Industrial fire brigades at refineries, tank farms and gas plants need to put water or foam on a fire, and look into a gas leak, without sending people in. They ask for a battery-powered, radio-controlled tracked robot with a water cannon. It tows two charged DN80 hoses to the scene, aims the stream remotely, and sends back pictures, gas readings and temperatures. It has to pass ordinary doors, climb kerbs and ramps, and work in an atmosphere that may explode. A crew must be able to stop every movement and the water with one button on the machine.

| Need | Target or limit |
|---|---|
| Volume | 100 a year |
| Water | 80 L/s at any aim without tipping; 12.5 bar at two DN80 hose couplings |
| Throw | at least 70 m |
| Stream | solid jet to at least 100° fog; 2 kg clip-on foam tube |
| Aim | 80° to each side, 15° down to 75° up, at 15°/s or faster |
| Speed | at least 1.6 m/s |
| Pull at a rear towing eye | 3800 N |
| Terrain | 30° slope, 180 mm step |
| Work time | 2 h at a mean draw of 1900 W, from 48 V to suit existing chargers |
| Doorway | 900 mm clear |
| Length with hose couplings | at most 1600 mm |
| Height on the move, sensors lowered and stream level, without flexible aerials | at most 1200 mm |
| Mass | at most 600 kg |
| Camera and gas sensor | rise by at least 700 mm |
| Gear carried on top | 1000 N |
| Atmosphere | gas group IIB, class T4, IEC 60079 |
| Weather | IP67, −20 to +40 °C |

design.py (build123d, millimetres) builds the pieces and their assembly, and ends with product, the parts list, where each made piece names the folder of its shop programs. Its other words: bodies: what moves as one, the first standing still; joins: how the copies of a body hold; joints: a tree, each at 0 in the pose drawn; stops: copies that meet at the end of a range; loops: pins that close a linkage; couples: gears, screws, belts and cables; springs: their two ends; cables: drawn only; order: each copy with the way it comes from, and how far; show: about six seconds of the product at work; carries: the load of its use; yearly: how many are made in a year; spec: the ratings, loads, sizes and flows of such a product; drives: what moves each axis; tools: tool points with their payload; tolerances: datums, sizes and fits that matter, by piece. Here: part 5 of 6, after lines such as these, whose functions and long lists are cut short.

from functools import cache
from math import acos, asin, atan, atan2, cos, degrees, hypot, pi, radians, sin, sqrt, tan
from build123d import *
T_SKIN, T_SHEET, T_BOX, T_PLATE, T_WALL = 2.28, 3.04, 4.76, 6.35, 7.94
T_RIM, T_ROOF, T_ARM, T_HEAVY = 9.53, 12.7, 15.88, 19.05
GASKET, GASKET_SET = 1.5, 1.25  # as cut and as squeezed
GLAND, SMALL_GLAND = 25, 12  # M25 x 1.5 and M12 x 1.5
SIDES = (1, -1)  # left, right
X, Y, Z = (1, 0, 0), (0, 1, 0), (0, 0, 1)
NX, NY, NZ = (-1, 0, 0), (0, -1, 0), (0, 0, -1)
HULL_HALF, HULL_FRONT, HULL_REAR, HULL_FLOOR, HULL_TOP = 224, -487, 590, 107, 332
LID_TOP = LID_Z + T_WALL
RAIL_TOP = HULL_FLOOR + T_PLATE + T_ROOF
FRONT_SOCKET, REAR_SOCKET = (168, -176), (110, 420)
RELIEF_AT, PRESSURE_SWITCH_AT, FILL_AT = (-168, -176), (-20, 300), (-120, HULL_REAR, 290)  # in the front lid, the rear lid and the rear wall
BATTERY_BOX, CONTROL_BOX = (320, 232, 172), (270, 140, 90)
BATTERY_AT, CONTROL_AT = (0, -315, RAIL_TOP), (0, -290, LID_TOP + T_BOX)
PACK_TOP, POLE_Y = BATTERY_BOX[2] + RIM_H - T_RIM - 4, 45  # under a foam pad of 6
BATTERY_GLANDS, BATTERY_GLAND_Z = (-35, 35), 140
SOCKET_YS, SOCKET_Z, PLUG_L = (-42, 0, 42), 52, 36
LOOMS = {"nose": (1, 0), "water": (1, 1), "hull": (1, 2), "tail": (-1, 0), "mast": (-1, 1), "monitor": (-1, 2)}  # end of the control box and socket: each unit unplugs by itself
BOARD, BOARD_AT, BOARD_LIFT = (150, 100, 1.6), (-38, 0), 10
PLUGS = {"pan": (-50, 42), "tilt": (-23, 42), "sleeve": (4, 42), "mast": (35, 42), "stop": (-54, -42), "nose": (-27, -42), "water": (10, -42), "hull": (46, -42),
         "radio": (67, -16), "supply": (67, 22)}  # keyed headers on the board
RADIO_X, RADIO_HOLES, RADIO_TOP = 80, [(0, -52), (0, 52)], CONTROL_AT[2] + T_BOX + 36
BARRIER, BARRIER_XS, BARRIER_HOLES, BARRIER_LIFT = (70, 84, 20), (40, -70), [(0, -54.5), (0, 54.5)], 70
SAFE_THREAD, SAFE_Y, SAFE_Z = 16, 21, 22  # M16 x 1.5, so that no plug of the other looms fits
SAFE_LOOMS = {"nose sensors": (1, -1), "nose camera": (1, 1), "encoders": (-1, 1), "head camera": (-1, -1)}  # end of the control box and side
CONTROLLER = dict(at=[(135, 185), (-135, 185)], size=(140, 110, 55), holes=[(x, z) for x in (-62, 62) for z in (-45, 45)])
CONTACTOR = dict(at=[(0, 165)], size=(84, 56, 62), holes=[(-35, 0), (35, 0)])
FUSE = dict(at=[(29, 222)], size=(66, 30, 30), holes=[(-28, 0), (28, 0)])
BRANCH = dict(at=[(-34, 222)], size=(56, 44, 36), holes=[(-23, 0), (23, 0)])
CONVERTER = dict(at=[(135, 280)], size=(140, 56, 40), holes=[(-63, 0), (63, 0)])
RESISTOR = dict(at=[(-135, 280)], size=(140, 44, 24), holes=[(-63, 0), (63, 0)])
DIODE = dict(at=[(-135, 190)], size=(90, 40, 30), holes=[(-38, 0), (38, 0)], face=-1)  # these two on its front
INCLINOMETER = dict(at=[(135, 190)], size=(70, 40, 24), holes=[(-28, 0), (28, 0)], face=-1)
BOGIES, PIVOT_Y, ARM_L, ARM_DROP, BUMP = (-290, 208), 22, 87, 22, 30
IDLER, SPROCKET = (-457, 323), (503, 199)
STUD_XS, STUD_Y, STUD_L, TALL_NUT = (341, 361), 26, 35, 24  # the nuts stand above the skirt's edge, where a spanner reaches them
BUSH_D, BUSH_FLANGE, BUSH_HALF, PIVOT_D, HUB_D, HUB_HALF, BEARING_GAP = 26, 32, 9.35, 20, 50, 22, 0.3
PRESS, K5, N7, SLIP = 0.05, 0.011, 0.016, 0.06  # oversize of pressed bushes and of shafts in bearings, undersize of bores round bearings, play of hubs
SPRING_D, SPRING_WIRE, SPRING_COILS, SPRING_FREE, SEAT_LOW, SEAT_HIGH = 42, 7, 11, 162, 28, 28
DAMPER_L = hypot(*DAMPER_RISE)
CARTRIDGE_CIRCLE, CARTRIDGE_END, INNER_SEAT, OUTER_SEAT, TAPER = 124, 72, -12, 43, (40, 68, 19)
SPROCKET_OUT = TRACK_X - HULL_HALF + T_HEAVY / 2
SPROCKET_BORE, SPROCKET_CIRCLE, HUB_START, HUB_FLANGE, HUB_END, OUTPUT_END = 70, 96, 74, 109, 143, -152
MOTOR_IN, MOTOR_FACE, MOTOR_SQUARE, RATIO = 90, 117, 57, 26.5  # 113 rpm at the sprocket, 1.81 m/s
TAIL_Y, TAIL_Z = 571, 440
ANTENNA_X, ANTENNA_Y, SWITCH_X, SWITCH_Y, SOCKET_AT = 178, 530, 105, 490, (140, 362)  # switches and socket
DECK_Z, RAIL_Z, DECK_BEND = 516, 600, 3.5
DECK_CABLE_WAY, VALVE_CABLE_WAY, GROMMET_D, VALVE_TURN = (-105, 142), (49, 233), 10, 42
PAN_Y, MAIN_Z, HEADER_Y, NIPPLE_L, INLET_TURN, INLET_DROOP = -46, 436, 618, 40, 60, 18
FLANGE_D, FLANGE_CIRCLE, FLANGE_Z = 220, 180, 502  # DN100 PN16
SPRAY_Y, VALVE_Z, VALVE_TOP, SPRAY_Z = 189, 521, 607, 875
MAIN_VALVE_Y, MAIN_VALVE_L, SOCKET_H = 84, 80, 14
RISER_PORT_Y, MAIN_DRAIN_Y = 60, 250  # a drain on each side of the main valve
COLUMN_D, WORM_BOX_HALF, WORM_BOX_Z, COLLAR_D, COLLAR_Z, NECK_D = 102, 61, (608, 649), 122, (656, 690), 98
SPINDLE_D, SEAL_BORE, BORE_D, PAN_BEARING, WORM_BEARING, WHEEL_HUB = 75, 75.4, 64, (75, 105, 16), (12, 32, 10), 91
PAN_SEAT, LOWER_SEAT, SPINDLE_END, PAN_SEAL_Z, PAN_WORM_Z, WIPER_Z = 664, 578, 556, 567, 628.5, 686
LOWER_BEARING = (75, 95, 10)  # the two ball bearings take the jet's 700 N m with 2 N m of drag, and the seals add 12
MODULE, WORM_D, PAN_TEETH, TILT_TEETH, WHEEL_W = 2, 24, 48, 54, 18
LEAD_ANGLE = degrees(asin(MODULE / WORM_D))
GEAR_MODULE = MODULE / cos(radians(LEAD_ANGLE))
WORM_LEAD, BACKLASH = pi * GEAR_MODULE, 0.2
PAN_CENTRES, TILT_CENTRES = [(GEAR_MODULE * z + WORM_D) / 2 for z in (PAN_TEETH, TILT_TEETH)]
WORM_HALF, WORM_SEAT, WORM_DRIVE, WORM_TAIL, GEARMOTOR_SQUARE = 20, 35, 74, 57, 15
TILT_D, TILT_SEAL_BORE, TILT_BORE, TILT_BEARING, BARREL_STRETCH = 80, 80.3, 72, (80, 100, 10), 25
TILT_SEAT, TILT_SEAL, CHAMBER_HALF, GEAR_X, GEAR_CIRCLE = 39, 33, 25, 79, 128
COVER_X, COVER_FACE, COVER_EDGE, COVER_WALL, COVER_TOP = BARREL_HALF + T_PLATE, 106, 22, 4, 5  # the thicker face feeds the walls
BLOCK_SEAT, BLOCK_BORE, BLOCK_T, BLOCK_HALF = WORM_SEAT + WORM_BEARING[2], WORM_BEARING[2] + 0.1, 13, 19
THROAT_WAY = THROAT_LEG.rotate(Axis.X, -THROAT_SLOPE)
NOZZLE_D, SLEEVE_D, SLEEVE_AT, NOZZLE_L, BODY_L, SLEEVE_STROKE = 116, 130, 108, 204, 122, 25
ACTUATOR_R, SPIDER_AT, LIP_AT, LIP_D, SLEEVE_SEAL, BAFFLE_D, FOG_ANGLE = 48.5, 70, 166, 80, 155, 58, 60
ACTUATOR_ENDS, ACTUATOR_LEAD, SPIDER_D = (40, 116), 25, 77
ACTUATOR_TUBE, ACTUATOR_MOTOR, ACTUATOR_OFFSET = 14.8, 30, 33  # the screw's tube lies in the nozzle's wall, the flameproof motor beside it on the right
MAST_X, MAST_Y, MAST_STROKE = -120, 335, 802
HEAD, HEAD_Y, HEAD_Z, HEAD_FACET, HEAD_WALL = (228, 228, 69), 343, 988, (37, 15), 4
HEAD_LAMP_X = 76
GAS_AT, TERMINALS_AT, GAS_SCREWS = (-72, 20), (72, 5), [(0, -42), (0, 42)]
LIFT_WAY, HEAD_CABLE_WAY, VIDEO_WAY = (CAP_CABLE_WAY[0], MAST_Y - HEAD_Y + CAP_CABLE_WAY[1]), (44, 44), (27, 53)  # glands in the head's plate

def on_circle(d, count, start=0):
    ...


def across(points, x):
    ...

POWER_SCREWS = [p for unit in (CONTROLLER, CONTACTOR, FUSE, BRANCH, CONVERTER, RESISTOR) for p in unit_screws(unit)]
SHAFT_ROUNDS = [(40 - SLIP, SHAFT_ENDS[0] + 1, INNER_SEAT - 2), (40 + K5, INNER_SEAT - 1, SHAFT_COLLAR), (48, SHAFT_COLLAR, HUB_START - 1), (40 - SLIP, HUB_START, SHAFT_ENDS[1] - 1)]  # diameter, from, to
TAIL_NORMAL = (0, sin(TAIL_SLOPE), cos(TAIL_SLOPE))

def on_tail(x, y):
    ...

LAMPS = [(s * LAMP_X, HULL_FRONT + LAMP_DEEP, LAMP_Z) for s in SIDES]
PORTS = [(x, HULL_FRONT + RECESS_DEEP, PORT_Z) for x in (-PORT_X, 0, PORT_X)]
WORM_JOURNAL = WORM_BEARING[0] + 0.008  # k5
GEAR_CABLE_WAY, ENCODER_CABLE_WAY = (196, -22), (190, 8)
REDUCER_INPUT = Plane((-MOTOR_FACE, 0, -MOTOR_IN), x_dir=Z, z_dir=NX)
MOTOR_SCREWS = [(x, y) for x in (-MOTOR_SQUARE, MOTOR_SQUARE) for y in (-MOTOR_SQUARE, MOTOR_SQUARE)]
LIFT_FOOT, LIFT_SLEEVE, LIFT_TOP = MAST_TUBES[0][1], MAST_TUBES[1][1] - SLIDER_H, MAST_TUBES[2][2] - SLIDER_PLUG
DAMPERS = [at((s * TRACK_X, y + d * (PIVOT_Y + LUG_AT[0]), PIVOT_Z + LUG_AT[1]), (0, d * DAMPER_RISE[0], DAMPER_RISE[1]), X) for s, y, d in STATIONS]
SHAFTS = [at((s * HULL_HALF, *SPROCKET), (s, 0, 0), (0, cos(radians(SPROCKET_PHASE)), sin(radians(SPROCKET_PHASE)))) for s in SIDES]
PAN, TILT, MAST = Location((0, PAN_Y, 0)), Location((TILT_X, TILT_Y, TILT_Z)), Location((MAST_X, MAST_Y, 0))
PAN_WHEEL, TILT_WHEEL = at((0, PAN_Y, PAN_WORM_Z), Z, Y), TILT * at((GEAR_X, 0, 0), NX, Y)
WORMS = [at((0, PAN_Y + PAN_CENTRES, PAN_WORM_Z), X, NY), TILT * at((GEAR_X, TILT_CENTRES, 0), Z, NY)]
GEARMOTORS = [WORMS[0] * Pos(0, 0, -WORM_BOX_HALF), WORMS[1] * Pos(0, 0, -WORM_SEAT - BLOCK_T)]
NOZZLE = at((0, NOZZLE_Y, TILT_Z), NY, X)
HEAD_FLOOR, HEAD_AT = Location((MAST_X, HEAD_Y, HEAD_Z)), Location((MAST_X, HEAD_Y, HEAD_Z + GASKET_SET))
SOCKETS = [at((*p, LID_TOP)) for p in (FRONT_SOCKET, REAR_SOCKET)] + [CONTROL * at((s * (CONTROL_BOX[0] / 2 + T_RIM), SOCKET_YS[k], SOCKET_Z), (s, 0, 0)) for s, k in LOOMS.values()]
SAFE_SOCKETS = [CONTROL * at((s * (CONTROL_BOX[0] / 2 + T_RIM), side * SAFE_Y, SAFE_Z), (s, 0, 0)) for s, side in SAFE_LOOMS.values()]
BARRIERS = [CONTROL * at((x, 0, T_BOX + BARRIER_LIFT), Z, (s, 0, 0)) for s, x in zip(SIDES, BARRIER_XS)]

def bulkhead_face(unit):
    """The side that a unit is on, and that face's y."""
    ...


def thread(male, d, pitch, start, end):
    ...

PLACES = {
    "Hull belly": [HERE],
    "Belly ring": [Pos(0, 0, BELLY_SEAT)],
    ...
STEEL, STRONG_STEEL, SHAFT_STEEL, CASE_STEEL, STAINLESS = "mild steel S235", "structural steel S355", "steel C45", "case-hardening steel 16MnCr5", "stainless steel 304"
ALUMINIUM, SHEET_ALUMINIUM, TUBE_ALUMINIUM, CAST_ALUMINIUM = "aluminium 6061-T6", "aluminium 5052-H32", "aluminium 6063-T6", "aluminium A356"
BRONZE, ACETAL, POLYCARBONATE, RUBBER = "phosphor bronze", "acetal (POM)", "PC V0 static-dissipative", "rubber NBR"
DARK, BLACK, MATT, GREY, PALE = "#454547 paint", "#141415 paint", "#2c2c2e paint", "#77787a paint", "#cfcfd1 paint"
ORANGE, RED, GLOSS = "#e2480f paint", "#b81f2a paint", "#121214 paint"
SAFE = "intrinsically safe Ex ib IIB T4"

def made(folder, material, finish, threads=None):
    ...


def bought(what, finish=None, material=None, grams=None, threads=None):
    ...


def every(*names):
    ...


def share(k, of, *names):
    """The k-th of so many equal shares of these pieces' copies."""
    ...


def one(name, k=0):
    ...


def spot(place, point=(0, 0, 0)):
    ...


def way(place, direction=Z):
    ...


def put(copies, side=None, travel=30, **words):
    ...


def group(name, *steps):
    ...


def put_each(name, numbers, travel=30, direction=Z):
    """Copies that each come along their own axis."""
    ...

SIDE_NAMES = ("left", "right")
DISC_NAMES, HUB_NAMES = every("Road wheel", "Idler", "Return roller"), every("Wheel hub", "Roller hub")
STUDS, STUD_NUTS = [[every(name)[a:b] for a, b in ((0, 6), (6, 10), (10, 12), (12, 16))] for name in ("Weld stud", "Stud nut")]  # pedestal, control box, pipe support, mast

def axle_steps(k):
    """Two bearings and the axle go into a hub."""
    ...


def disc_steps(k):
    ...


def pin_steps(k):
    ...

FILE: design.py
def track_frame(side):
    s, stations = SIDES[side], range(4 * side, 4 * side + 4)
    out, inward, wheels = (s, 0, 0), (-s, 0, 0), [*stations, 8 + side, 10 + 2 * side, 11 + 2 * side]
    outer = f"{SIDE_NAMES[side]} outer plate"
    top, bottom = (f"@{outer}", one("Frame plate", 1 + side))[::s]
    steps = [group(outer, put(one("Frame plate", 3 * side)), put(share(side, 2, "Skirt shelf"), out, 10), put(share(side, 2, "Shelf stud"), Z, 10)),
             put(bottom), put([one("Frame spacer", k) for k in [*stations, *range(8 + 6 * side, 14 + 6 * side), 20 + 2 * side, 21 + 2 * side]], X)]
    for k in stations:
        damper = group(f"damper {k + 1}", put([one("Damper body", k), one("Damper rod", k)]), *put_each("Damper spring", [k], 200), *put_each("Spring nut", [k], 45))
        steps += [group(f"arm {k + 1}", put(one("Swing arm", k)), *put_each("Pivot bush", (2 * k, 2 * k + 1)), *put_each("Pivot seal", (2 * k, 2 * k + 1), 5), *put_each("Wheel hub", [k], 45), *axle_steps(k), damper,
                        put(f"@damper {k + 1}", way(DAMPERS[k])), *pin_steps(k)),
                  put(f"@arm {k + 1}", X, 70)]
    steps += [group(f"idler carrier {side + 1}", put(one("Idler carrier", side)), put(one("Wheel hub", 8 + side), X, 45), *axle_steps(8 + side)), put(f"@idler carrier {side + 1}", X, 70),
              group(f"jack {side + 1}", put(one("Trunnion", side)), put(one("Jack screw, thread lock", side), Y, 75)), put(f"@jack {side + 1}", X, 40)]
    for k in wheels[5:]:
        steps += [group(f"roller {k - 9}", put(HUB_NAMES[k]), *axle_steps(k)), put(f"@roller {k - 9}", X, 70)]
    steps += [put(top, X, 50), put(share(side, 4, "Clamp washer"), out, 5), put(share(side, 2, "Pivot bolt", "Clamp bolt", "Tie bolt"), out, 65), put(share(2 + side, 4, "Clamp washer"), inward, 25),
              put([one("Frame nut", k) for k in [*stations, 8 + 2 * side, 9 + 2 * side]] + share(side, 2, "Clamp nut"), inward)]
    steps += [step for k in stations for step in pin_steps(8 + k)] + [step for k in wheels for step in disc_steps(2 * k + 1 - side)]
    return [group(f"{SIDE_NAMES[side]} track frame", *steps), put(f"@{SIDE_NAMES[side]} track frame", out, 200), put(share(side, 2, "Frame bolt, thread lock"), out, 60),
            group(f"{SIDE_NAMES[side]} sprocket", put(one("Sprocket", side)), put(one("Sprocket hub", side), out, 40), put(share(side, 2, "Sprocket screw, thread lock"), out, 35), put(one("Track", side), in_place="wound")),
            put(f"@{SIDE_NAMES[side]} sprocket", out, 160),  # the track hangs on its sprocket, and both slide on before the outer discs
            put(one("End washer", 2 * side + 1), out, 10), put(one("Shaft screw, thread lock", 2 * side + 1), out, 30), *[step for k in wheels for step in disc_steps(2 * k + side)]]


def final_drive(k):
    s, side = SIDES[k], SIDE_NAMES[k]
    out, inward, rings = (s, 0, 0), (-s, 0, 0), ("Drive bearing outer", "Drive bearing inner")
    return [group(f"{side} gearmotor", put(share(k, 2, "Reducer case", "Reducer output", "Reducer input")), put(share(k, 2, "Motor stator", "Motor rotor"), NY, 60), put(share(k, 2, "Motor screw, thread lock"), NY)),
            put(f"@{side} gearmotor", path=[[-32 * s, 0, 0], [0, -39, 0], [0, 0, 260]]),
            group(f"{side} cartridge", put(one("Cartridge", k)), put(one("Cartridge O-ring", k), inward, 15), put(share(2 * k + 1, 4, *rings), out, 40), put(one("Drive shaft", k), out, 240),
                  put(one("Bearing spacer", k), inward, 200), put(share(2 * k, 4, *rings), inward, 170), put(one("Shaft seal", k), out, 60), put(one("Key", k), way(SHAFTS[k], X), 12), *put_each("Hub key", (2 * k, 2 * k + 1), 12, X)),
            put(f"@{side} cartridge", out, 170), put(share(k, 2, "Cartridge washer"), out, 5), put(share(k, 2, "Cartridge screw, thread lock"), out, 40), put(one("End washer", 2 * k), inward, 10), put(one("Shaft screw, thread lock", 2 * k), inward, 30)]


def welded_box(name, *more):
    return group(f"{name.lower()} box", put(f"{name} trough-1"), put(f"{name} end-1", X, 10), put(f"{name} end-2", NX, 10), put(f"{name} rim-1", Z, 15), *more)


def skirt(k):
    s, side = SIDES[k], SIDE_NAMES[k]
    rows = [[n for n in range(8 * k, 8 * k + 8) if n % 4 // 2 == row] for row in (0, 1)]  # inner, outer
    return [group(f"{side} skirt", put(f"{side.title()} skirt-1"), put(f"{side.title()} carrier-1", (-s, 0, 0), 25)), put(f"@{side} skirt", (s, 0, 0), 70),
            *[put([one(name, n) for n in row], path=[[0, 0, STUD_L - T_PLATE + 0.5], [80 * s, 0, 0]]) for name in ("Skirt washer", "Skirt nut, thread lock") for row in rows]]


def guide_screw_steps(k):
    return put_each("Guide screw, thread lock", (2 * k, 2 * k + 1), 12)


WORM_RINGS, TILT_RINGS = ("Worm bearing outer", "Worm bearing inner"), ("Tilt bearing outer", "Tilt bearing inner")
order = [
    put("Hull belly-1"), put("Hull side-1", X, 20), put("Hull side-2", NX, 20), put("Bulkhead-1", Z, 220), put(every("Battery rail", "Belly ring"), Z, 220),
    put(share(0, 2, "Standoff"), X, 15), put(share(1, 2, "Standoff"), NX, 15), put("Towing boss-1", Y, 15), put("Hull roof-1", Z, 20), put(STUDS[0] + every("Nose pin"), Z, 12), put("Towing eye-1", Y, 35), put("Fill valve-1", Y, 12),
    *[put(copy, path=[[0, 140, 0], [-0.3 * x, 0, 0], [0, 0, 220]]) for name, unit in (("Motor controller", CONTROLLER), ("Contactor", CONTACTOR), ("Main fuse", FUSE), ("Branch fuses", BRANCH), ("Converter", CONVERTER), ("Brake resistor", RESISTOR))
      for copy, (x, z) in zip(every(name), unit["at"])],
    *[put(copy, path=[[0, 140, 0], [-0.3 * x, 0, 0], [0, 0, 220]]) for copy, (x, z) in zip(every("Bulkhead screw, thread lock"), POWER_SCREWS)], *final_drive(0), *final_drive(1),
    put(every("Charge diode", "Inclinometer"), path=[[0, -200, 0], [0, 0, 220]]), put(every("Bulkhead screw, thread lock")[len(POWER_SCREWS):], path=[[0, -200, 0], [0, 0, 220]]),
    welded_box("Battery", put(every("Cable gland") + ["Small gland-5"], Y, 12)), put("@battery box", Z, 220), put(every("Lid washer")[-4:], NZ, 5), put(every("Battery foot screw, thread lock"), NZ, 35),
    group("battery", put("Battery pack-1"), *put_each("Battery buffer", range(4), 5)), put("@battery", Z, 210), put("Battery pad-1", Z, 40), put("Battery lid-1", Z, 40),
    put(every("Battery lid screw, thread lock"), Z, 40), put("Belly gasket-1", NZ, 10), put("Belly cover-1", NZ, 10), put(every("Belly screw, thread lock"), NZ, 15), put(every("Front gasket", "Rear gasket"), Z, 10),
    group("front lid", put("Front lid-1"), put(STUDS[1], Z, 5), put(["Loom socket-1", "Relief valve-1"], Z, 12)), put("@front lid", Z, 20),
    group("rear lid", put("Rear lid-1"), put(STUDS[2] + STUDS[3], Z, 5), put("Loom socket-2", Z, 12), put("Pressure switch-1", NZ, 12)), put("@rear lid", Z, 60),
    put(every("Lid washer")[:-4], Z, 5), put(every("Lid screw, thread lock"), Z, 25),
    welded_box("Control", put("Control base-1", NZ, 10), *put_each("Loom socket", range(2, 8), 12), *put_each("Sensor socket", range(4), 12)), put("@control box", Z, 25), put(STUD_NUTS[1], Z, 20), put(every("Board spacer", "Radio"), Z, 110), put("Control board-1", Z, 100), put(every("Board screw, thread lock", "Radio screw, thread lock"), Z, 100),
    put(every("Barrier spacer"), Z, 110), put(every("Safety barrier"), Z, 30), put(every("Barrier screw, thread lock"), Z, 30),  # once the board and the radio are plugged in
    group("control lid", put("Control lid-1"), put("Control O-ring-1", NZ, 5)), put("@control lid", Z, 10), put(every("Control lid screw, thread lock"), Z, 25), *put_each("Sensor plug", range(4), 15), *put_each("Loom plug", range(8), 15),
    group("water main", put("Water main-1"), put("Spray stub-1", Z, 10), put("Pipe support-1", NZ, 30), put(every("Main valve body", "Main valve disc"), NY, 10), put("Riser pipe-1", NY, 10),
          put("Riser elbow-1", NY, 10), put("Inlet tee-1", Y, 10), *put_each("Pipe socket", range(3), 10),
          *put_each("Inlet nipple", (0, 1), 10), *put_each("Inlet elbow", (0, 1), 10), *put_each("Inlet spigot", (0, 1), 10), put("Pedestal-1", Z, 200), put("Riser flange-1", Z, 20),
          put(every("Drain valve"), NZ, 15), put("Pressure transmitter-1", X, 15)),
    put("@water main", Z, 30), put(STUD_NUTS[0] + STUD_NUTS[2], Z, 18),
    group("mast", put(every("Lift spindle", "Lift sleeve", "Lift motor")), put("Mast cap-1", Z, 10), put("Lift screw, thread lock-1", Z, 35), put("Inner tube-1", NZ, 650), put("Inner slider-1", NZ, 100), *guide_screw_steps(4),
          put("Middle slider-1", NZ, 60), put("Middle tube-1", Z, 630), *guide_screw_steps(3), put("Upper guide-1", Z, 70),  # the slider is screwed onto the sleeve while it can still turn
          group("mast base", put("Mast foot-1"), put("Fixed tube-1", Z, 10)), put("@mast base", NZ, 590), put(every("Spindle screw, thread lock"), NZ, 20), put("Lower guide-1", Z, 100),
          *[step for k in range(3) for step in guide_screw_steps(k)]),
    put("@mast", Z, 25), put(STUD_NUTS[3], Z, 18),
    group("body", put("Tail-1"), put("Left side-1", X, 40), put("Right side-1", NX, 40), put(every("Clinch nut")[:8], NZ, 5),
          put(every("Antenna", "Stop button", "Key switch"), TAIL_NORMAL, 50), *put_each("Antenna nut", (0, 1), 15), *put_each("Panel nut", (0, 1), 48)),
    put("@body", Z, 700), put(share(0, 2, "Side screw, thread lock"), X, 15), put(share(1, 2, "Side screw, thread lock"), NX, 15), put("Charging socket-1", Y, 50),
    put("Panel nut-3", path=[[0, -48, 0], [0, 0, 30], [0, -130, 0], [0, 0, 200]]), *put_each("Check valve", (0, 1), 10), *put_each("Hose coupling", (0, 1), 75),
    *track_frame(0), *track_frame(1), *skirt(0), *skirt(1),
    group("deck", put("Deck-1"), put("Mast plinth-1", Z, 90), put(["Grommet-1", "Small grommet-1"], Z, 10)), put("@deck", Z, 800), put(every("Deck screw, thread lock"), Z, 15),
    group("nose", put("Nose-1"), put(every("Headlamp", "Nose camera", "Obstacle sensor", "Infrared thermometer"), NY, 55)), put("@nose", path=[[0, 0, 12], [0, -200, 0]]), put(every("Nose screw, thread lock"), Y, 15),
    group("mast housing", put("Mast housing-1"), *put_each("Clinch nut", (8, 9), 5), put("Housing back-1", Y, 10)), put("@mast housing", Z, 480), *put_each("Housing screw, thread lock", range(4), 12),
    group("head plate", put("Head plate-1"), *put_each("Small gland", (1, 2, 3), 10)), put("@head plate", Z, 25), put(every("Head plate screw, thread lock"), Z, 20), put("Head gasket-1", Z, 20),
    put(every("Gas module", "Head terminals"), Z, 20), put(every("Head unit screw, thread lock"), Z, 12),
    group("head", put("Head-1"), put(every("Lens hood", "Head lamp"), NY, 40), put("Camera window-1", NY, 15), put("Head camera-1", path=[[0, 14, 0], [0, 0, -70]])),
    put("@head", Z, 60), put(every("Head screw, thread lock"), NZ, 25), put("Spray valve-1", Z, 20), put("Spray tube-1", Z, 20),
    group("spray head", put("Spray head-1"), put("Spray deflector-1", Z, 20), *put_each("Union screw, thread lock", range(4), 10)), put("@spray head", Z, 20),
    put(every("Flange stud"), Z, 20), put("Flange gasket-1", Z, 45),
    group("monitor", put("Monitor base-1"), put(every("Lower pan bearing outer", "Lower pan bearing inner"), Z, 120),
          group("turret", put("Pan spindle-1"), put("Neck elbow-1", Z, 10), put("Turret-1", THROAT_WAY, 10), put("Pan wiper-1", NZ, 140), put("Pan lock ring-1", NZ, 140), put(every("Pan bearing outer", "Pan bearing inner"), NZ, 130), put("Pan wheel-1", NZ, 115),
                *put_each("Wheel set screw, thread lock", (0, 1), 12), put("Pan circlip-1", NZ, 70), put("Pan O-ring-1", NZ, 15)),
          put("@turret", Z, 140), put("Worm-1", NX, 130, lead=WORM_LEAD, at=spot(WORMS[0])), put(share(0, 4, *WORM_RINGS), X, 30), put(share(1, 4, *WORM_RINGS), NX, 45), put("Worm spacer-1", NX, 35),
          put(share(0, 2, "Gearmotor case", "Gearmotor output"), NX, 20), put(share(0, 2, "Gearmotor screw, thread lock"), NX, 35),
          group("pod", put("Encoder pod-1"), put("Pan encoder-1", NX, 35)), put("Encoder magnet-1", X, 15), put("@pod", X, 20), *put_each("Pod set screw, thread lock", (0, 1), 10),
          put(share(0, 2, *TILT_RINGS), X, 15),
          group("bend", put("Outlet bend-1"), put("Tilt O-ring-3", X, 5), put("Tilt spindle-1", X, 10), put(share(0, 2, "Joint screw, thread lock"), X, 20), put(share(1, 2, *TILT_RINGS), X, 145), put("Tilt O-ring-2", X, 125),
                put("Tilt O-ring-1", X, 60), put("Tilt O-ring-4", NY, 5), put("Outlet spigot-1", NY, 10), put(share(1, 2, "Joint screw, thread lock"), NY, 20), put("Tilt O-ring-5", NY, 60)),  # of its eight positions the spigot takes the one that brings the nozzle's actuator to the right
          put("@bend", NX, 145),
          group("tilt gear", put("Gear plate-1"), put(["Small gland-1", "Small gland-6"], NX, 10), group("tilt worm", put("Worm-2"), put(share(2, 4, *WORM_RINGS), Z, 30), put(share(3, 4, *WORM_RINGS), NZ, 45), put("Worm block-1", Z, 30), put("Worm block-2", NZ, 45)),
                put("@tilt worm", X, 10), put(every("Block screw, thread lock"), NX, 15), put(share(1, 2, "Gearmotor case", "Gearmotor output"), NZ, 30), put(share(1, 2, "Gearmotor screw, thread lock"), NZ, 35)),
          put("@tilt gear", X, 45), put(every("Gear plate screw, thread lock"), X, 20), put("Tilt wheel-1", X, 45, lead=round(pi * GEAR_MODULE * TILT_TEETH / tan(radians(LEAD_ANGLE))), at=spot(TILT_WHEEL)),
          *put_each("Wheel set screw, thread lock", (2, 3), 12), put("Magnet spacer-1", X, 60), put("Encoder magnet-2", X, 15), put("Cover gasket-1", X, 50),
          group("tilt cover", put("Tilt cover-1"), put("Tilt encoder-1", NX, 10), put("Knob seal-1", Z, 8)), put("@tilt cover", X, 55), put(every("Cover screw, thread lock"), NX, 18), put("Knob-1", Z, 20), put("Knob screw, thread lock-1", Z, 30),
          group("nozzle", put("Nozzle body-1"), put("Spider-1", Y, 75), put("Baffle-1", NY, 140), put("Baffle nut-1", Y, 70), put("Sleeve O-ring-1", NY, 70),
                put(every("Sleeve actuator case", "Sleeve actuator rod"), NX, 25), put(every("Actuator screw, thread lock"), NX, 20), put("Nozzle sleeve-1", NY, 115), put("Sleeve set screw, thread lock-1", NX, 22)),
          put("@nozzle", NY, 70), put("Monitor pad-1", NZ, 30), put("Monitor flange-1", NZ, 20)),
    put("@monitor", Z, 45),
    *[put(copy, path=[[0, 0, 20], [x, y, 0], [0, 0, 60], [400 if x > -1 else -400, 0, 0]]) for name in ("Flange washer", "Cap nut") for copy, (x, y) in zip(every(name), on_circle(FLANGE_CIRCLE, 8))],
]

# Supply rails
#   48 V, 250 A: battery pack (13S, own protection) - main fuse - contactor - two traction controllers (150 A peak each); 25 mm2 to the contactor, 16 mm2 on.
#     The pack is live only while the hull's pressure switch closes its enable loop.
#   24 V, 15 A: converter, fed through the 15 A branch fuse and switched on by the key switch - supply plug of the control board; 2.5 mm2. Each outlet of the board has its own fuse, 1 to 3 A.
#   24 V RUN, 2 A: from the board through the stop button; it feeds the contactor's coil and the coil of the board's relay.
#   24 V MOTORS, 15 A: through that relay to the four bridges, the main valve and the spray valve. The button thus cuts every drive without the controller: the track brakes close and both valves shut.
#   3.3 V, 0.5 A: regulator on the control board, for its controller and CAN transceiver.
#   12 V intrinsically safe (Ex ib IIB), four separate circuits: each barrier takes 24 V and CAN from the board (nose and tilt plugs), and gives 90 mA with CAN and 0.55 A on a coax.
#     They run in blue wire to their own sockets, and on in screened cables that they share with no other circuit.
#   54.6 V, 20 A: charging socket - blocking diode, which leaves its pins dead - 30 A branch fuse - main fuse; the minus of socket and converter meet on the fuse block's stud.
# Loads
#   Track motors (75 A rated): phases by the thick cable, encoder and spring brake by the thin one, each from its traction controller; both controllers dump into the brake resistor.
#   Contactor coil: between RUN and a low-side switch on the board, which also reads RUN.
#   Pan, tilt, sleeve and mast motors (2.9 A at most, 1.7 W in the bridge): one DRV8874 each, limited to 3.5 A on pan and tilt and to 0.37 A on the sleeve; the sleeve's potentiometer is on an analogue input.
#   Headlamps, head lamp, spray valve: low-side switches; the spray valve's plus is 24 V MOTORS. The motors' own encoders, main valve, pressure transmitter, inclinometer, gas module, traction controllers: CAN.
#   Obstacle sensor and thermometer: 12 V and CAN through the first barrier. Pan and tilt encoders: the same through the second.
#   Nose camera and head camera: coax with 12 V from the first and the second barrier, which pass the video on to the radio.
cables = []


def cable(d, *way_points, finish="black rubber"):
    """A cable from corner to corner, bent at 3.3 diameters; a body's name holds for the corners after it."""
    body, corners = "hull", []
    for item in way_points:
        if isinstance(item, str):
            body = item
        else:
            corners.append((body, Vector(item)))
    legs = [b - a for (_, a), (_, b) in zip(corners, corners[1:])]
    through = [(*corners[0], legs[0])]
    for (body, corner), before, after in zip(corners[1:], legs, legs[1:]):
        reach = 3.3 * d * tan(radians(before.get_angle(after)) / 2)
        for point, leg in ((corner - before.normalized() * reach, before), (corner + after.normalized() * reach, after)):
            if (point - through[-1][1]).dot(leg.normalized()) > 2:
                through.append((body, point, leg))
    through.append((*corners[-1], legs[-1]))
    cables.append({"d": d, "finish": finish, "through": [[body, [round(v, 1) for v in point], [round(v, 3) for v in leg.normalized()]] for body, point, leg in through]})


def terminal(unit, k, u, v, out):
    """The last two corners before a terminal on the face of a bulkhead unit."""
    (x, z), (side, y) = unit["at"][k], bulkhead_face(unit)
    face = y + side * unit["size"][2]
    return [(x + u, face + side * out, z + v), (x + u, face, z + v)]


def at_socket(k, u, v, out):
    """The last two corners before a socket's plug, or with a negative out before its tails; u is along y, v up (along x in a lid)."""
    place = (SOCKETS + SAFE_SOCKETS)[k]
    axis = Vector(way(place))
    end = place.position + (Vector(v, u, 0) if k < 2 else Vector(0, u, v)) + axis * (PLUG_L if out > 0 else -9)
    return [end + axis * out, end]


def plugged(loom, u, v, out=22):
    return at_socket(2 + [*LOOMS, *SAFE_LOOMS].index(loom), u, v, out)


def inside(d, loom, u, v, end, rise=0):
    """From a socket of the control box down onto a header or the radio."""
    start = plugged(loom, u, v, -4 * d)
    cable(d, *start[::-1], (end[0], end[1], start[0].Z + rise), end)


def header(name):
    return spot(PLACES["Control board"][0], (*PLUGS[name], BOARD[2]))


def on_radio(x, y):
    return (CONTROL_AT[0] + RADIO_X + x, CONTROL_AT[1] + y, RADIO_TOP)


def on_tail_unit(x, y, deep):
    start = Vector(on_tail(x, y))
    return [start - Vector(TAIL_NORMAL) * deep, start - Vector(TAIL_NORMAL) * (deep + 16)]


# Power, inside the hull
POLE_BACK, POLE_Z = BATTERY_AT[1] + POLE_Y + 8, RAIL_TOP + BATTERY_GLAND_Z
cable(10, (35, POLE_BACK, POLE_Z), (35, -155, POLE_Z), (35, -100, 290), (35, 25, 290), *terminal(FUSE, 0, 10, 0, 41), finish="red rubber")
cable(10, (-35, POLE_BACK, POLE_Z), (-35, -155, POLE_Z), (-32, -100, 290), (-32, 50, 290), *terminal(CONTROLLER, 1, 40, 30, 41))
cable(4, (0, POLE_BACK, POLE_Z), (0, -155, POLE_Z), (-12, -100, 294), (-12, 100, 294), (PRESSURE_SWITCH_AT[0], 230, 300), (PRESSURE_SWITCH_AT[0], PRESSURE_SWITCH_AT[1] - 20, 300), finish="blue rubber")
cable(10, *terminal(FUSE, 0, -13, 0, 71)[::-1], *terminal(CONTACTOR, 0, 12, -14, 39), finish="red rubber")
cable(8, *terminal(CONTROLLER, 1, 30, -45, 66)[::-1], *terminal(CONTROLLER, 0, -30, -45, 66))
cable(5, *terminal(FUSE, 0, -16, 9, 26)[::-1], *terminal(BRANCH, 0, 10, 14, 20), finish="red rubber")
cable(5, *terminal(CONTROLLER, 1, 48, 8, 20)[::-1], *terminal(BRANCH, 0, -10, -15, 39))
cable(6, *terminal(BRANCH, 0, -8, 14, 50)[::-1], *terminal(CONVERTER, 0, -45, -12, 46))
for k, s in enumerate(SIDES):
    box_front, box_z, x = SPROCKET[0] - MOTOR_FACE - 195, SPROCKET[1] + 74, s * (HULL_HALF - MOTOR_IN)
    cable(8, *terminal(CONTACTOR, 0, s * 22, 16, 28)[::-1], *terminal(CONTROLLER, k, -s * 40, -4, 35), finish="red rubber")
    cable(12, *terminal(CONTROLLER, k, s * 10, 30, 30)[::-1], (x + s * 10, 90, box_z), (x + s * 10, box_front, box_z), finish="orange rubber")
    cable(6, *terminal(CONTROLLER, k, -s * 14, 30, 30)[::-1], (x - s * 14, 90, box_z), (x - s * 14, box_front, box_z))
    cable(5, *terminal(CONTROLLER, k, s * 45, 48, 20)[::-1], (s * 180, 29, 310), *([(-100, 20, 310)] if s > 0 else [(-180, 5, 280)]), terminal(RESISTOR, 0, 35 if s > 0 else -45, 0, 0)[1])
cable(5, *terminal(CONTROLLER, 0, -45, -25, 22)[::-1], *terminal(CONTROLLER, 1, 45, -25, 22), finish="purple rubber")
for d, (u, v), z, start in ((7, (0, -5), 282, terminal(CONVERTER, 0, -30, 2, 46)), (5, (4, 4), 268, terminal(CONTROLLER, 0, -45, 15, 24)), (4, (-2, 5), 258, terminal(CONTACTOR, 0, -6, 22, 16))):
    way_x = 6 * d - 30
    cable(d, *start[::-1], (way_x, start[0][1], z), (way_x, -110, z), *at_socket(0, u, v, z - LID_TOP + 9))
cable(4, *terminal(INCLINOMETER, 0, 0, 0, 40)[::-1], *at_socket(0, 7, -1, -100), finish="purple rubber")
cable(8, *at_socket(0, 0, 0, 29)[::-1], (214, -205, 404), *plugged("hull", 0, 0, 33))

# Tail: charging socket and key switch go into the hull; stop button and antennas run forward on the right
cable(8, (SOCKET_AT[0], TAIL_Y - 45, SOCKET_AT[1]), (SOCKET_AT[0], 508, SOCKET_AT[1]), (125, 470, 415), *at_socket(1, 4, 0, 36))
cable(4, *on_tail_unit(-SWITCH_X, SWITCH_Y, 45), (-SWITCH_X, 446, 384), (60, 446, 384), (75, 420, 402), *at_socket(1, -3, -6, 25))
cable(8, *at_socket(1, 4, 0, -28)[::-1], (REAR_SOCKET[0], 150, 304), (45, 110, 304), (-38, 75, 270), (-38, -125, 270), *terminal(DIODE, 0, 15, 0, 43))
cable(6, *terminal(DIODE, 0, -15, 0, 70)[::-1], (-22, -150, 260), (-22, 62, 260), *terminal(BRANCH, 0, 4, -6, 72))
cable(4, *at_socket(1, -3, -6, -20)[::-1], (REAR_SOCKET[0] - 6, 150, 312), *terminal(CONVERTER, 0, -30, 24, 60))
cable(4, *on_tail_unit(SWITCH_X, SWITCH_Y, 45), (SWITCH_X, 456, 372), (-216, 456, 372), (-216, -290, 372), *plugged("tail", 0, -6, 34))
cable(5, *on_tail_unit(ANTENNA_X, ANTENNA_Y, 14), (150, 448, 366), (-209, 448, 366), (-209, -280, 380), *plugged("tail", 5, 0, 27))
cable(5, *on_tail_unit(-ANTENNA_X, ANTENNA_Y, 14), (-218, 440, 432), (-218, -290, 432), *plugged("tail", -2, 5, 34))

# Inside the control box
for name, d, loom, u, v in (("pan", 4, "monitor", 5, -4), ("tilt", 4, "monitor", 0, 0), ("sleeve", 4, "monitor", -5, 4), ("mast", 5, "mast", 0, 8), ("stop", 4, "tail", -4, -4),
                            ("nose", 5, "nose", -4, 2), ("water", 5, "water", 0, 8), ("hull", 4, "hull", -4, 4), ("supply", 6, "hull", 3, -1)):
    inside(d, loom, u, v, header(name))
for loom, u, v, x, y in (("tail", -2, 6, -20, -30), ("tail", 4, 4, -20, -15)):
    inside(3, loom, u, v, on_radio(x, y), 14)
RADIO_PLUG = header("radio")
cable(4, RADIO_PLUG, (*RADIO_PLUG[:2], RADIO_TOP + 18), (RADIO_PLUG[0] + 45, RADIO_PLUG[1], RADIO_TOP + 18), (RADIO_PLUG[0] + 45, RADIO_PLUG[1], RADIO_TOP))
for loom, d, source in (("nose sensors", 4, header("nose")), ("nose camera", 3, on_radio(-20, 20)), ("encoders", 4, header("tilt")), ("head camera", 3, on_radio(0, -25))):
    s, side = SAFE_LOOMS[loom]
    safe, other = [Vector(spot(BARRIERS[s < 0], (face * BARRIER[0] / 2, s * side * SAFE_Y, BARRIER[2] - 4))) for face in SIDES]
    tails, turn, under = plugged(loom, 0, 0, -15), other - Vector(14 * s, 0, 0), other.Z - 27
    cable(d, safe, (tails[0].X, safe.Y, safe.Z), *tails, finish="blue rubber")
    cable(d, other, turn, (turn.X, turn.Y, under), (*source[:2], under), source)

# Nose
for loom, start, lead, turns, (u, v) in (("nose", LAMPS[0], 32, [(207, -385, 411)], (5, 5)), ("nose", LAMPS[1], 32, [(140, -412, 420), (201, -385, 404)], (-1, 6)),
                                         ("nose sensors", PORTS[0], 35, [(150, -408, 372), (207, -385, 365)], (2, -3)), ("nose sensors", PORTS[2], 35, [(150, -418, 380), (201, -385, 374)], (-2, 3)),
                                         ("nose camera", PORTS[1], 45, [(150, -404, 396), (214, -385, 382)], (0, 0))):
    corner = plugged(loom, u, v, turns[-1][0] - CONTROL_BOX[0] / 2 - T_RIM - PLUG_L)
    cable(4, Vector(start) + Vector(0, lead, 0), (start[0], turns[0][1] if len(turns) > 1 else -425, start[2]), *turns, *corner)

# Waterway
cable(4, (*VALVE_CABLE_WAY, (VALVE_Z + VALVE_TOP) / 2 - 22), (*VALVE_CABLE_WAY, 495), (208, 200, 470), (208, -245, 470), *plugged("water", -5, 4, 27))
cable(6, (165, MAIN_VALVE_Y, 458), (165, 55, 458), (208, 10, 458), (208, -235, 458), *plugged("water", 1, 0, 27))
cable(4, spot(PLACES["Pressure transmitter"][0], (0, 0, 70)), (208, RISER_PORT_Y, MAIN_Z), (208, -235, MAIN_Z), *plugged("water", 6, -5, 27))


# Deck and monitor: slack loops behind the neck take the pan
def under_deck(u, v, z):
    x, y = DECK_CABLE_WAY[0] + u, DECK_CABLE_WAY[1] + v
    return [(x, y, DECK_Z + 45), (x, y, z), (-204, 60, z), (-204, -160, z)]


TILT_MOTOR_Z, TILT_ENCODER_X = -WORM_SEAT - BLOCK_T - 19, COVER_FACE - COVER_TOP - 9
cable(6, spot(GEARMOTORS[0], (-102, 0, -19)), spot(GEARMOTORS[0], (-124, 0, -19)), *under_deck(6, 0, 470), *plugged("monitor", 0, 0, 23))
cable(4, (WORM_BOX_HALF + 7, PAN_Y + PAN_CENTRES + 11, PAN_WORM_Z), (WORM_BOX_HALF + 7, 48, PAN_WORM_Z), (30, 60, 590), (-70, 110, 575), *under_deck(2, -8, 365), *plugged("encoders", 0, -3, 23))
ENCODER_RUN = [(0, 11), (0, 24), (35, 52), (92, 52), (140, ENCODER_CABLE_WAY[1]), ENCODER_CABLE_WAY]  # clipped in the cover, over the worm's upper block
cable(3, "pan", *[spot(TILT, p) for p in across(ENCODER_RUN, TILT_ENCODER_X)], spot(TILT, (18, *ENCODER_CABLE_WAY)), (-15, 45, 778),
      "hull", (-47, 168, 735), (-106, 185, 648), *under_deck(-1, -1, 371), *plugged("encoders", 0, 3, 23))
cable(6, "pan", spot(GEARMOTORS[1], (-102, 0, -19)), spot(TILT, (GEAR_X + 12, GEAR_CABLE_WAY[0], TILT_MOTOR_Z)), spot(TILT, (GEAR_X + 12, *GEAR_CABLE_WAY)), spot(TILT, (18, *GEAR_CABLE_WAY)), (0, 50, 770),
      "hull", (-40, 170, 740), (-100, 190, 650), *under_deck(-1, 7, 480), *plugged("monitor", -5, 5, 23))
cable(3, "tilt", *[spot(NOZZLE, (-ACTUATOR_R - ACTUATOR_OFFSET, 0, ACTUATOR_LEAD - back)) for back in (0, 14)], spot(TILT, (-195, -104, 0)), spot(TILT, (-195, 0, 0)),
      "pan", (-100, -90, 800), (-30, 40, 770), "hull", (-55, 165, 730), (-112, 180, 645), *under_deck(-7, -2, 450), *plugged("monitor", 4, -7, 23))


# Head, and two rolling loops behind the mast's tubes: the lift's and lamp's cable, and the camera's coax
def in_head(*points):
    return ["mast top", *[spot(HEAD_AT, p) for p in points]]


def mast_loop(gland_at):
    step, y = gland_at[0], HEAD_Y + gland_at[1]
    return [spot(HEAD_AT, (*gland_at, -45)), "mast", (MAST_X + step, y, 526), (MAST_X, y, 526), "hull", (MAST_X, y, 972), (MAST_X - step, y, 972)]


cable(4, *in_head((HEAD_LAMP_X, -HEAD[1] / 2 + 32, HEAD[2] / 2), (HEAD_LAMP_X, -20, HEAD[2] / 2), (HEAD_LAMP_X, -20, 20)))
cable(4, *in_head((GAS_AT[0] + 26, 28, 12), (TERMINALS_AT[0] - 12, 28, 12)))
cable(4, *in_head((*LIFT_WAY, LIFT_TOP - HEAD_Z - GASKET_SET), (*LIFT_WAY, 30), (30, LIFT_WAY[1], 30), (45, LIFT_WAY[1], 12), (TERMINALS_AT[0] - 12, LIFT_WAY[1], 12)))
LOOP_X, LOOP_Y = MAST_X - HEAD_CABLE_WAY[0], HEAD_Y + HEAD_CABLE_WAY[1]
cable(6, *in_head((TERMINALS_AT[0], 0, 20), (TERMINALS_AT[0], 0, 45), (*HEAD_CABLE_WAY, 45)), *mast_loop(HEAD_CABLE_WAY), (LOOP_X, LOOP_Y, 410), (-211, 350, 412), (-211, -255, 412), *plugged("mast", 3, 0, 30))
cable(4, *in_head((0, -HEAD[1] / 2 + 85, HEAD[2] / 2), (0, -12, HEAD[2] / 2), (10, 20, 52), (*VIDEO_WAY, 52)), *mast_loop(VIDEO_WAY), (MAST_X - VIDEO_WAY[0], HEAD_Y + VIDEO_WAY[1], 392),
      (-190, 396, 392), (-198, 350, 381), (-198, -285, 381), *plugged("head camera", 0, 0, 17))


def held(size, *seats):
    """Seats about the piece's z, as (diameter, height), that are held to this band."""
    return [{"at": [0, 0, z], "d": d, "size": size} for d, z in seats]


def held_at(size, d, *points):
    """The same for seats on another axis."""
    return [{"at": list(p), "d": d, "size": size} for p in points]


HUB_SEATS = held("JS6", *[(42 - N7, s * 16) for s in SIDES]) + [{"at": [19.5, 0, z], "place": 0.05} for z in (10, BEARING_GAP - 10)]

tolerances = {name: {"general": "ISO 2768-mK", "features": features} for name, features in {
    "Wheel hub": HUB_SEATS + held("js6", (HUB_D + PRESS, 0)), "Roller hub": HUB_SEATS,
    "Axle": held("js6", *[(20 + K5, s * 16) for s in SIDES]) + [{"at": [11.5, 0, s * 10], "place": 0.05} for s in SIDES],
    "Cartridge": held("JS6", (TAPER[1] - N7, INNER_SEAT + 10), (TAPER[1] - N7, OUTER_SEAT + 10)),
    "Drive shaft": held("js6", *[(d, (start + end) / 2) for d, start, end in SHAFT_ROUNDS]),
    "Sprocket hub": held("H7", (40, SPROCKET_OUT)) + held("h7", (SPROCKET_BORE - 0.1, SPROCKET_OUT - 10)),
    "Swing arm": held("JS7", (BUSH_D, 0)) + held_at("JS7", HUB_D, (ARM_L, -ARM_DROP, 0)), "Idler carrier": held("JS7", (HUB_D, 0)),
    "Pivot bush": held("js7", (BUSH_D + PRESS, 4)) + held("H7", (PIVOT_D, 4)), "Frame spacer": held("h7", (PIVOT_D - SLIP, 0)),
    "Monitor base": held("H7", (PAN_BEARING[1], PAN_SEAT + 8)) + held("JS6", (LOWER_BEARING[1] - N7, LOWER_SEAT + 5)) + held("H8", (SEAL_BORE, PAN_SEAL_Z))
                    + held_at("JS6", WORM_BEARING[1] - N7, (WORM_SEAT + 5, PAN_CENTRES, PAN_WORM_Z)),
    "Pan spindle": held("h6", (SPINDLE_D, LOWER_SEAT + 5)) + held("js6", (SPINDLE_D + K5, PAN_SEAT + 8)) + held("h9", (70.4, PAN_SEAL_Z)),
    "Turret": held_at("JS6", TILT_BEARING[1] - N7, *[(s * (TILT_SEAT + 5), 0, 0) for s in SIDES]) + held_at("H8", TILT_SEAL_BORE, *[(s * TILT_SEAL, 0, 0) for s in SIDES]),
    "Tilt spindle": held("h7", (SPINDLE_D, GEAR_X)) + held("js6", *[(TILT_D + K5, s * (TILT_SEAT + 5)) for s in SIDES]) + held("h9", *[(76.1, s * TILT_SEAL) for s in SIDES]),
    "Pan wheel": held("H7", (SPINDLE_D + SLIP, 0)), "Tilt wheel": held("H7", (SPINDLE_D + SLIP, 0)),
    "Worm": held("js5", *[(WORM_JOURNAL, s * (WORM_SEAT + 5)) for s in SIDES]), "Worm block": held("JS6", (WORM_BEARING[1] - N7, 5)),
    "Nozzle body": held("h8", (LIP_D, BODY_L + 15)) + held("h9", (75.4, SLEEVE_SEAL)), "Nozzle sleeve": held("H8", (LIP_D + 0.2, LIP_AT)),
}.items()}

product = {
    "name": "Tracked explosion-proof firefighting robot with water cannon",
    "yearly": 100,
    "pieces": {
        "Hull belly": made("hull_belly", STEEL, DARK),
        "Belly ring": made("belly_ring", STEEL, DARK),
        "Belly gasket": made("belly_gasket", RUBBER, "black rubber"),
        "Belly cover": made("belly_cover", STEEL, DARK),
        "Belly screw, thread lock": bought("ISO10642 M5x12", finish="stainless steel"),
        "Hull side": made("hull_side", STEEL, DARK),
        "Hull roof": made("hull_roof", STEEL, DARK),
        "Bulkhead": made("bulkhead", STEEL, DARK),
        "Battery rail": made("battery_rail", STEEL, DARK),
        "Standoff": made("standoff", STEEL, DARK),
        "Towing boss": made("towing_boss", STEEL, DARK),
        "Towing eye": bought("eye bolt DIN 580 M20", "zinc steel", STEEL, 450, [thread(True, 20, 2.5, 0, -30)]),
        "Front gasket": made("front_gasket", RUBBER, "black rubber"),
        "Rear gasket": made("rear_gasket", RUBBER, "black rubber"),
        "Front lid": made("front_lid", STEEL, DARK),
        "Rear lid": made("rear_lid", STEEL, DARK),
        "Lid washer": bought("bonded sealing washer 8.7x14x1, stainless with NBR lip", "stainless steel", STAINLESS, 1),
        "Lid screw, thread lock": bought("ISO4762 M8x20", finish="stainless steel"),
        "Weld stud": bought("drawn-arc weld stud ISO 13918 RD M8x20, 4.8", "steel", STEEL, 7, [thread(True, 8, 1.25, 4, 20)]),
        "Stud nut": bought("ISO7040 M8", finish="stainless steel"),
        "Battery trough": made("battery_trough", STEEL, DARK),
        "Battery end": made("battery_end", STEEL, DARK),
        "Battery rim": made("battery_rim", STEEL, DARK),
        "Battery lid": made("battery_lid", STEEL, DARK),
        "Battery lid screw, thread lock": bought("ISO4762 M6x20", finish="stainless steel"),
        "Control trough": made("control_trough", STEEL, DARK),
        "Control end": made("control_end", STEEL, DARK),
        "Control rim": made("control_rim", STEEL, DARK),
        "Control lid": made("control_lid", STEEL, DARK),
        "Control lid screw, thread lock": bought("ISO4762 M6x20", finish="stainless steel"),
        "Battery foot screw, thread lock": bought("ISO7380 M8x30", finish="stainless steel"),
        "Control base": made("control_base", STEEL, DARK),
        "Control O-ring": bought("O-ring 258x2.5", "black rubber", RUBBER, 5),
        "Battery pack": bought("lithium battery 13S 48 V 90 Ah, with protection board, thermistor and an intrinsically safe enable loop", "#1f4f9f plastic", "ABS V0", 25000),
        "Battery pad": bought("self-adhesive EPDM foam, 200 x 100 x 6", "black rubber", "foam", 30),
        "Battery buffer": bought("self-adhesive EPDM foam, 150 x 60 x 3", "black rubber", "foam", 4),
        "Cable gland": bought("flameproof barrier cable gland M25x1.5 for one cable of 10", "nickel", "brass C360", 90, [thread(True, GLAND, 1.5, 0, -9)]),
        "Loom socket": bought("flameproof keyed multi-pole socket IP68, potted, with power, signal and coaxial contacts, M25x1.5", "nickel", "brass C360", 95, [thread(True, GLAND, 1.5, 0, -9), thread(True, 24, 1, 20, 8)]),
        "Loom plug": bought("flameproof keyed multi-pole plug IP68 with self-locking coupling ring M24x1 and potted back shell", "nickel", "brass C360", 85, [thread(False, 24, 1, 8, 20)]),
        "Sensor socket": bought("flameproof keyed socket IP68 for one intrinsically safe circuit, marked blue, potted, with signal and coaxial contacts, M16x1.5", "nickel", "brass C360", 40,
                                [thread(True, SAFE_THREAD, 1.5, 0, -9), thread(True, SAFE_THREAD - 1, 1, 20, 8)]),
        "Sensor plug": bought("keyed plug IP68 for one intrinsically safe circuit, marked blue, with self-locking coupling ring M15x1 and potted back shell", "nickel", "brass C360", 35, [thread(False, SAFE_THREAD - 1, 1, 8, 20)]),
        "Fill valve": bought("gas fill valve with sealing cap, M12x1.5", "nickel", "brass C360", 30, [thread(True, SMALL_GLAND, 1.5, 0, -8)]),
        "Relief valve": bought("relief valve 450 mbar with spark arrestor, M12x1.5", "stainless steel", STAINLESS, 45, [thread(True, SMALL_GLAND, 1.5, 0, -8)]),
        "Pressure switch": bought("twin differential pressure switch, opens under 5 mbar, bears 1 bar, with its reference port in the M12x1.5 stud", "stainless steel", STAINLESS, 160, [thread(True, SMALL_GLAND, 1.5, 0, -8)]),
        "Control board": made("control_board", "FR4", "green"),
        "Board spacer": bought("hexagon spacer M3x10, male and female", "brass", "brass C360", 2, [thread(True, 3, 0.5, 0, -4), thread(False, 3, 0.5, BOARD_LIFT, BOARD_LIFT - 7)]),
        "Board screw, thread lock": bought("ISO4762 M3x6", finish="stainless steel"),
        "Radio": bought("data and video radio link with video encoder, 24 V 12 W", "aluminium", ALUMINIUM, 420),
        "Radio screw, thread lock": bought("ISO4762 M4x8", finish="stainless steel"),
        "Safety barrier": bought("two-channel isolating barrier [Ex ib] IIB, 24 V to 12 V: 90 mA with CAN repeater, 0.55 A with video over coax", "#1f4f9f plastic", "PBT-GF30 V0", 160),
        "Barrier spacer": bought("hexagon spacer M4x70, male and female", "stainless steel", STAINLESS, 17, [thread(True, 4, 0.7, 0, -4), thread(False, 4, 0.7, BARRIER_LIFT, BARRIER_LIFT - 7)]),
        "Barrier screw, thread lock": bought("ISO4762 M4x10", finish="stainless steel"),
        "Motor controller": bought("brushless traction controller 48 V 150 A, CAN, with brake output", "aluminium", ALUMINIUM, 1500),
        "Contactor": bought("DC contactor 48 V 300 A with precharge", "black plastic", "PBT-GF30 V0", 450),
        "Main fuse": bought("fuse 80 V 250 A in holder", "black plastic", "PBT-GF30 V0", 120),
        "Branch fuses": bought("two-way fuse block 58 V with minus stud, fuses 15 A and 30 A", "black plastic", "PBT-GF30 V0", 60),
        "Converter": bought("DC-DC converter 48 V to 24 V 15 A", "aluminium", ALUMINIUM, 480),
        "Brake resistor": bought("brake resistor 2.2 ohm, aluminium housed", "aluminium", ALUMINIUM, 260),
        "Charge diode": bought("blocking diode module 100 V 40 A", "black plastic", "PBT-GF30 V0", 110),
        "Inclinometer": bought("two-axis inclinometer 24 V, CAN", "black plastic", "PBT-GF30 V0", 90),
        "Bulkhead screw, thread lock": bought("ISO4762 M5x10", finish="stainless steel"),
        "Reducer case": bought("helical-bevel reducer 26.5:1, hollow shaft 40, 500 N m", "#3d5a80 paint", "cast iron", 11500, [thread(False, 10, 1.5, (*p, -T_WALL), (*p, -T_WALL - 20)) for p in on_circle(CARTRIDGE_CIRCLE, 6)]
                               + [thread(False, 8, 1.25, *[REDUCER_INPUT.from_local_coords((*p, z)) for z in (0, -14)]) for p in MOTOR_SCREWS]),
        "Reducer output": bought("helical-bevel reducer 26.5:1, hollow shaft 40, 500 N m", "steel", CASE_STEEL, 3000),
        "Reducer input": bought("helical-bevel reducer 26.5:1, hollow shaft 40, 500 N m", "steel", CASE_STEEL, 400),
        "Motor stator": bought("flameproof brushless motor 48 V 3 kW 3000 rpm 9.6 N m, with encoder and 16 N m spring brake", "black paint", STEEL, 12500),
        "Motor rotor": bought("flameproof brushless motor 48 V 3 kW 3000 rpm 9.6 N m, with encoder and 16 N m spring brake", "steel", STEEL, 6000),
        "Motor screw, thread lock": bought("ISO4762 M8x25", finish="stainless steel"),
        "Cartridge": made("cartridge", SHAFT_STEEL, BLACK),
        "Cartridge washer": bought("bonded sealing washer 10.7x16x1.5, stainless with NBR lip", "stainless steel", STAINLESS, 1),
        "Cartridge screw, thread lock": bought("ISO4762 M10x35", finish="stainless steel"),
        "Cartridge O-ring": bought("ORING 145x3", material=RUBBER),
        "Bearing spacer": made("bearing_spacer", SHAFT_STEEL, "steel"),
        "Drive bearing outer": bought("taper roller bearing 32008 X, 40x68x19", "steel", "bearing steel 100Cr6", 162),
        "Drive bearing inner": bought("taper roller bearing 32008 X, 40x68x19", "steel", "bearing steel 100Cr6", 108),
        "Shaft seal": bought("double-lip shaft seal 48x68x7", "black rubber", RUBBER, 25),
        "Drive shaft": made("drive_shaft", "alloy steel 42CrMo4", "steel"),
        "Key": bought("parallel key DIN 6885 A 12x8x110", "steel", SHAFT_STEEL, 81),
        "Hub key": bought("parallel key DIN 6885 A 12x8x63", "steel", SHAFT_STEEL, 45),
        "Sprocket hub": made("sprocket_hub", SHAFT_STEEL, BLACK),
        "Sprocket": made("sprocket", "wear steel 450 HB", GREY),
        "Sprocket screw, thread lock": bought("ISO4762 M10x30", finish="stainless steel"),
        "End washer": made("end_washer", STEEL, "zinc steel"),
        "Shaft screw, thread lock": bought("ISO4017 M12x25", finish="stainless steel"),
        "Track": bought("endless flame-retardant half-pitch rubber track 150 x 48 x 60, steel cord, steel cores with guide horns", "#1b1b1c rubber", "rubber CR", 22000),
        "Frame plate": made("frame_plate", STRONG_STEEL, BLACK),
        "Frame spacer": made("frame_spacer", STAINLESS, "stainless steel"),
        "Pivot bolt": bought("ISO4762 M12x55", finish="stainless steel"),
        "Frame bolt, thread lock": bought("ISO4762 M12x55", finish="stainless steel"),
        "Tie bolt": bought("ISO4762 M12x55", finish="stainless steel"),
        "Frame nut": bought("ISO7040 M12"),
        "Swing arm": made("swing_arm", STRONG_STEEL, BLACK),
        "Pivot bush": made("pivot_bush", BRONZE, "bronze"),
        "Pivot seal": bought("ORING 32x2", material=RUBBER),
        "Wheel hub": made("wheel_hub", SHAFT_STEEL, "blackened steel"),
        "Roller hub": made("roller_hub", SHAFT_STEEL, "blackened steel"),
        "Wheel bearing outer": bought("BEARING 6004"),
        "Wheel bearing inner": bought("BEARING 6004"),
        "Axle": made("axle", SHAFT_STEEL, "steel"),
        "Road wheel": made("road_wheel", ALUMINIUM, GREY),
        "Idler": {**made("idler", ALUMINIUM, GREY), "inside": BLACK},
        "Return roller": made("return_roller", ALUMINIUM, GREY),
        "Axle screw, thread lock": bought("ISO4762 M8x20", finish="stainless steel"),
        "Hub cap": made("hub_cap", SHEET_ALUMINIUM, GREY),
        "Cap screw, thread lock": bought("ISO7380 M5x16", finish="stainless steel"),
        "Damper body": bought("oil damper for a coil-over spring, 207 between eyes, 43 stroke, with rebound stop", "blackened steel", STEEL, 340, [thread(True, 25, 1.5, DAMPER_L - SEAT_HIGH + 9, DAMPER_L - SEAT_HIGH - 15)]),
        "Spring nut": bought("shaft nut KM 5, M25x1.5", "zinc steel", STEEL, 25, [thread(False, 25, 1.5, 0, 7)]),
        "Damper rod": bought("oil damper for a coil-over spring, 207 between eyes, 43 stroke, with rebound stop", "steel", STEEL, 220),
        "Damper spring": made("damper_spring", "spring steel", BLACK),
        "Damper pin": made("damper_pin", STAINLESS, "stainless steel"),
        "Pin clip": bought("DIN6799 8"),
        "Idler carrier": made("idler_carrier", STRONG_STEEL, BLACK),
        "Clamp washer": bought("ISO7089 M12", finish="stainless steel"),
        "Clamp bolt": bought("ISO4762 M12x60", finish="stainless steel"),
        "Clamp nut": bought("ISO7040 M12"),
        "Trunnion": made("trunnion", STAINLESS, "stainless steel"),
        "Jack screw, thread lock": bought("ISO4017 M10x70", finish="stainless steel"),
        "Left skirt": made("left_skirt", POLYCARBONATE, PALE),
        "Right skirt": made("right_skirt", POLYCARBONATE, PALE),
        "Left carrier": made("left_carrier", SHEET_ALUMINIUM, BLACK),
        "Right carrier": made("right_carrier", SHEET_ALUMINIUM, BLACK),
        "Skirt shelf": made("skirt_shelf", STRONG_STEEL, BLACK),
        "Shelf stud": bought("drawn-arc weld stud ISO 13918 RD M8x35, A2-50", "stainless steel", STAINLESS, 12, [thread(True, 8, 1.25, 4, STUD_L)]),
        "Skirt washer": bought("ISO7089 M8", finish="stainless steel"),
        "Skirt nut, thread lock": bought("tall hexagon nut DIN 6334 M8x24, A2", "stainless steel", STAINLESS, 19, [thread(False, 8, 1.25, 0, TALL_NUT)]),
        "Nose": made("nose", CAST_ALUMINIUM, ORANGE),
        "Left side": made("left_side", SHEET_ALUMINIUM, ORANGE),
        "Right side": made("right_side", SHEET_ALUMINIUM, ORANGE),
        "Tail": made("tail", SHEET_ALUMINIUM, ORANGE),
        "Side screw, thread lock": bought("ISO7380 M6x12", finish="stainless steel"),
        "Deck": made("deck", STEEL, ORANGE),
        "Grommet": bought("cable grommet for a 32 hole, 3 panel", "black rubber", "rubber EPDM", 6),
        "Deck screw, thread lock": bought("ISO7380 M5x10", finish=ORANGE),
        "Clinch nut": bought("CLINCH M5", finish="stainless steel"),
        "Nose pin": bought("ISO2338 5x16", finish="stainless steel"),
        "Nose screw, thread lock": bought("ISO7380 M6x12", finish=ORANGE),
        "Monitor pad": made("monitor_pad", ALUMINIUM, ORANGE),
        "Headlamp": bought("flameproof LED lamp 24 V 10 W, M24x1.5", "white plastic", ALUMINIUM, 80, [thread(True, 24, 1.5, 0, -13)]),
        "Nose camera": bought(f"{SAFE} infrared camera 1080p IP68, 12 V 2 W over its coax, M24x1.5", "black plastic", ALUMINIUM, 90, [thread(True, 24, 1.5, 0, -13)]),
        "Obstacle sensor": bought(f"{SAFE} ultrasonic obstacle sensor IP67, 12 V 0.5 W, CAN, M24x1.5", "stainless steel", STAINLESS, 190, [thread(True, 24, 1.5, 0, -12)]),
        "Infrared thermometer": bought(f"{SAFE} infrared thermometer IP67, 12 V 0.3 W, CAN, M16x1.5", "stainless steel", STAINLESS, 90, [thread(True, 16, 1.5, 0, -12)]),
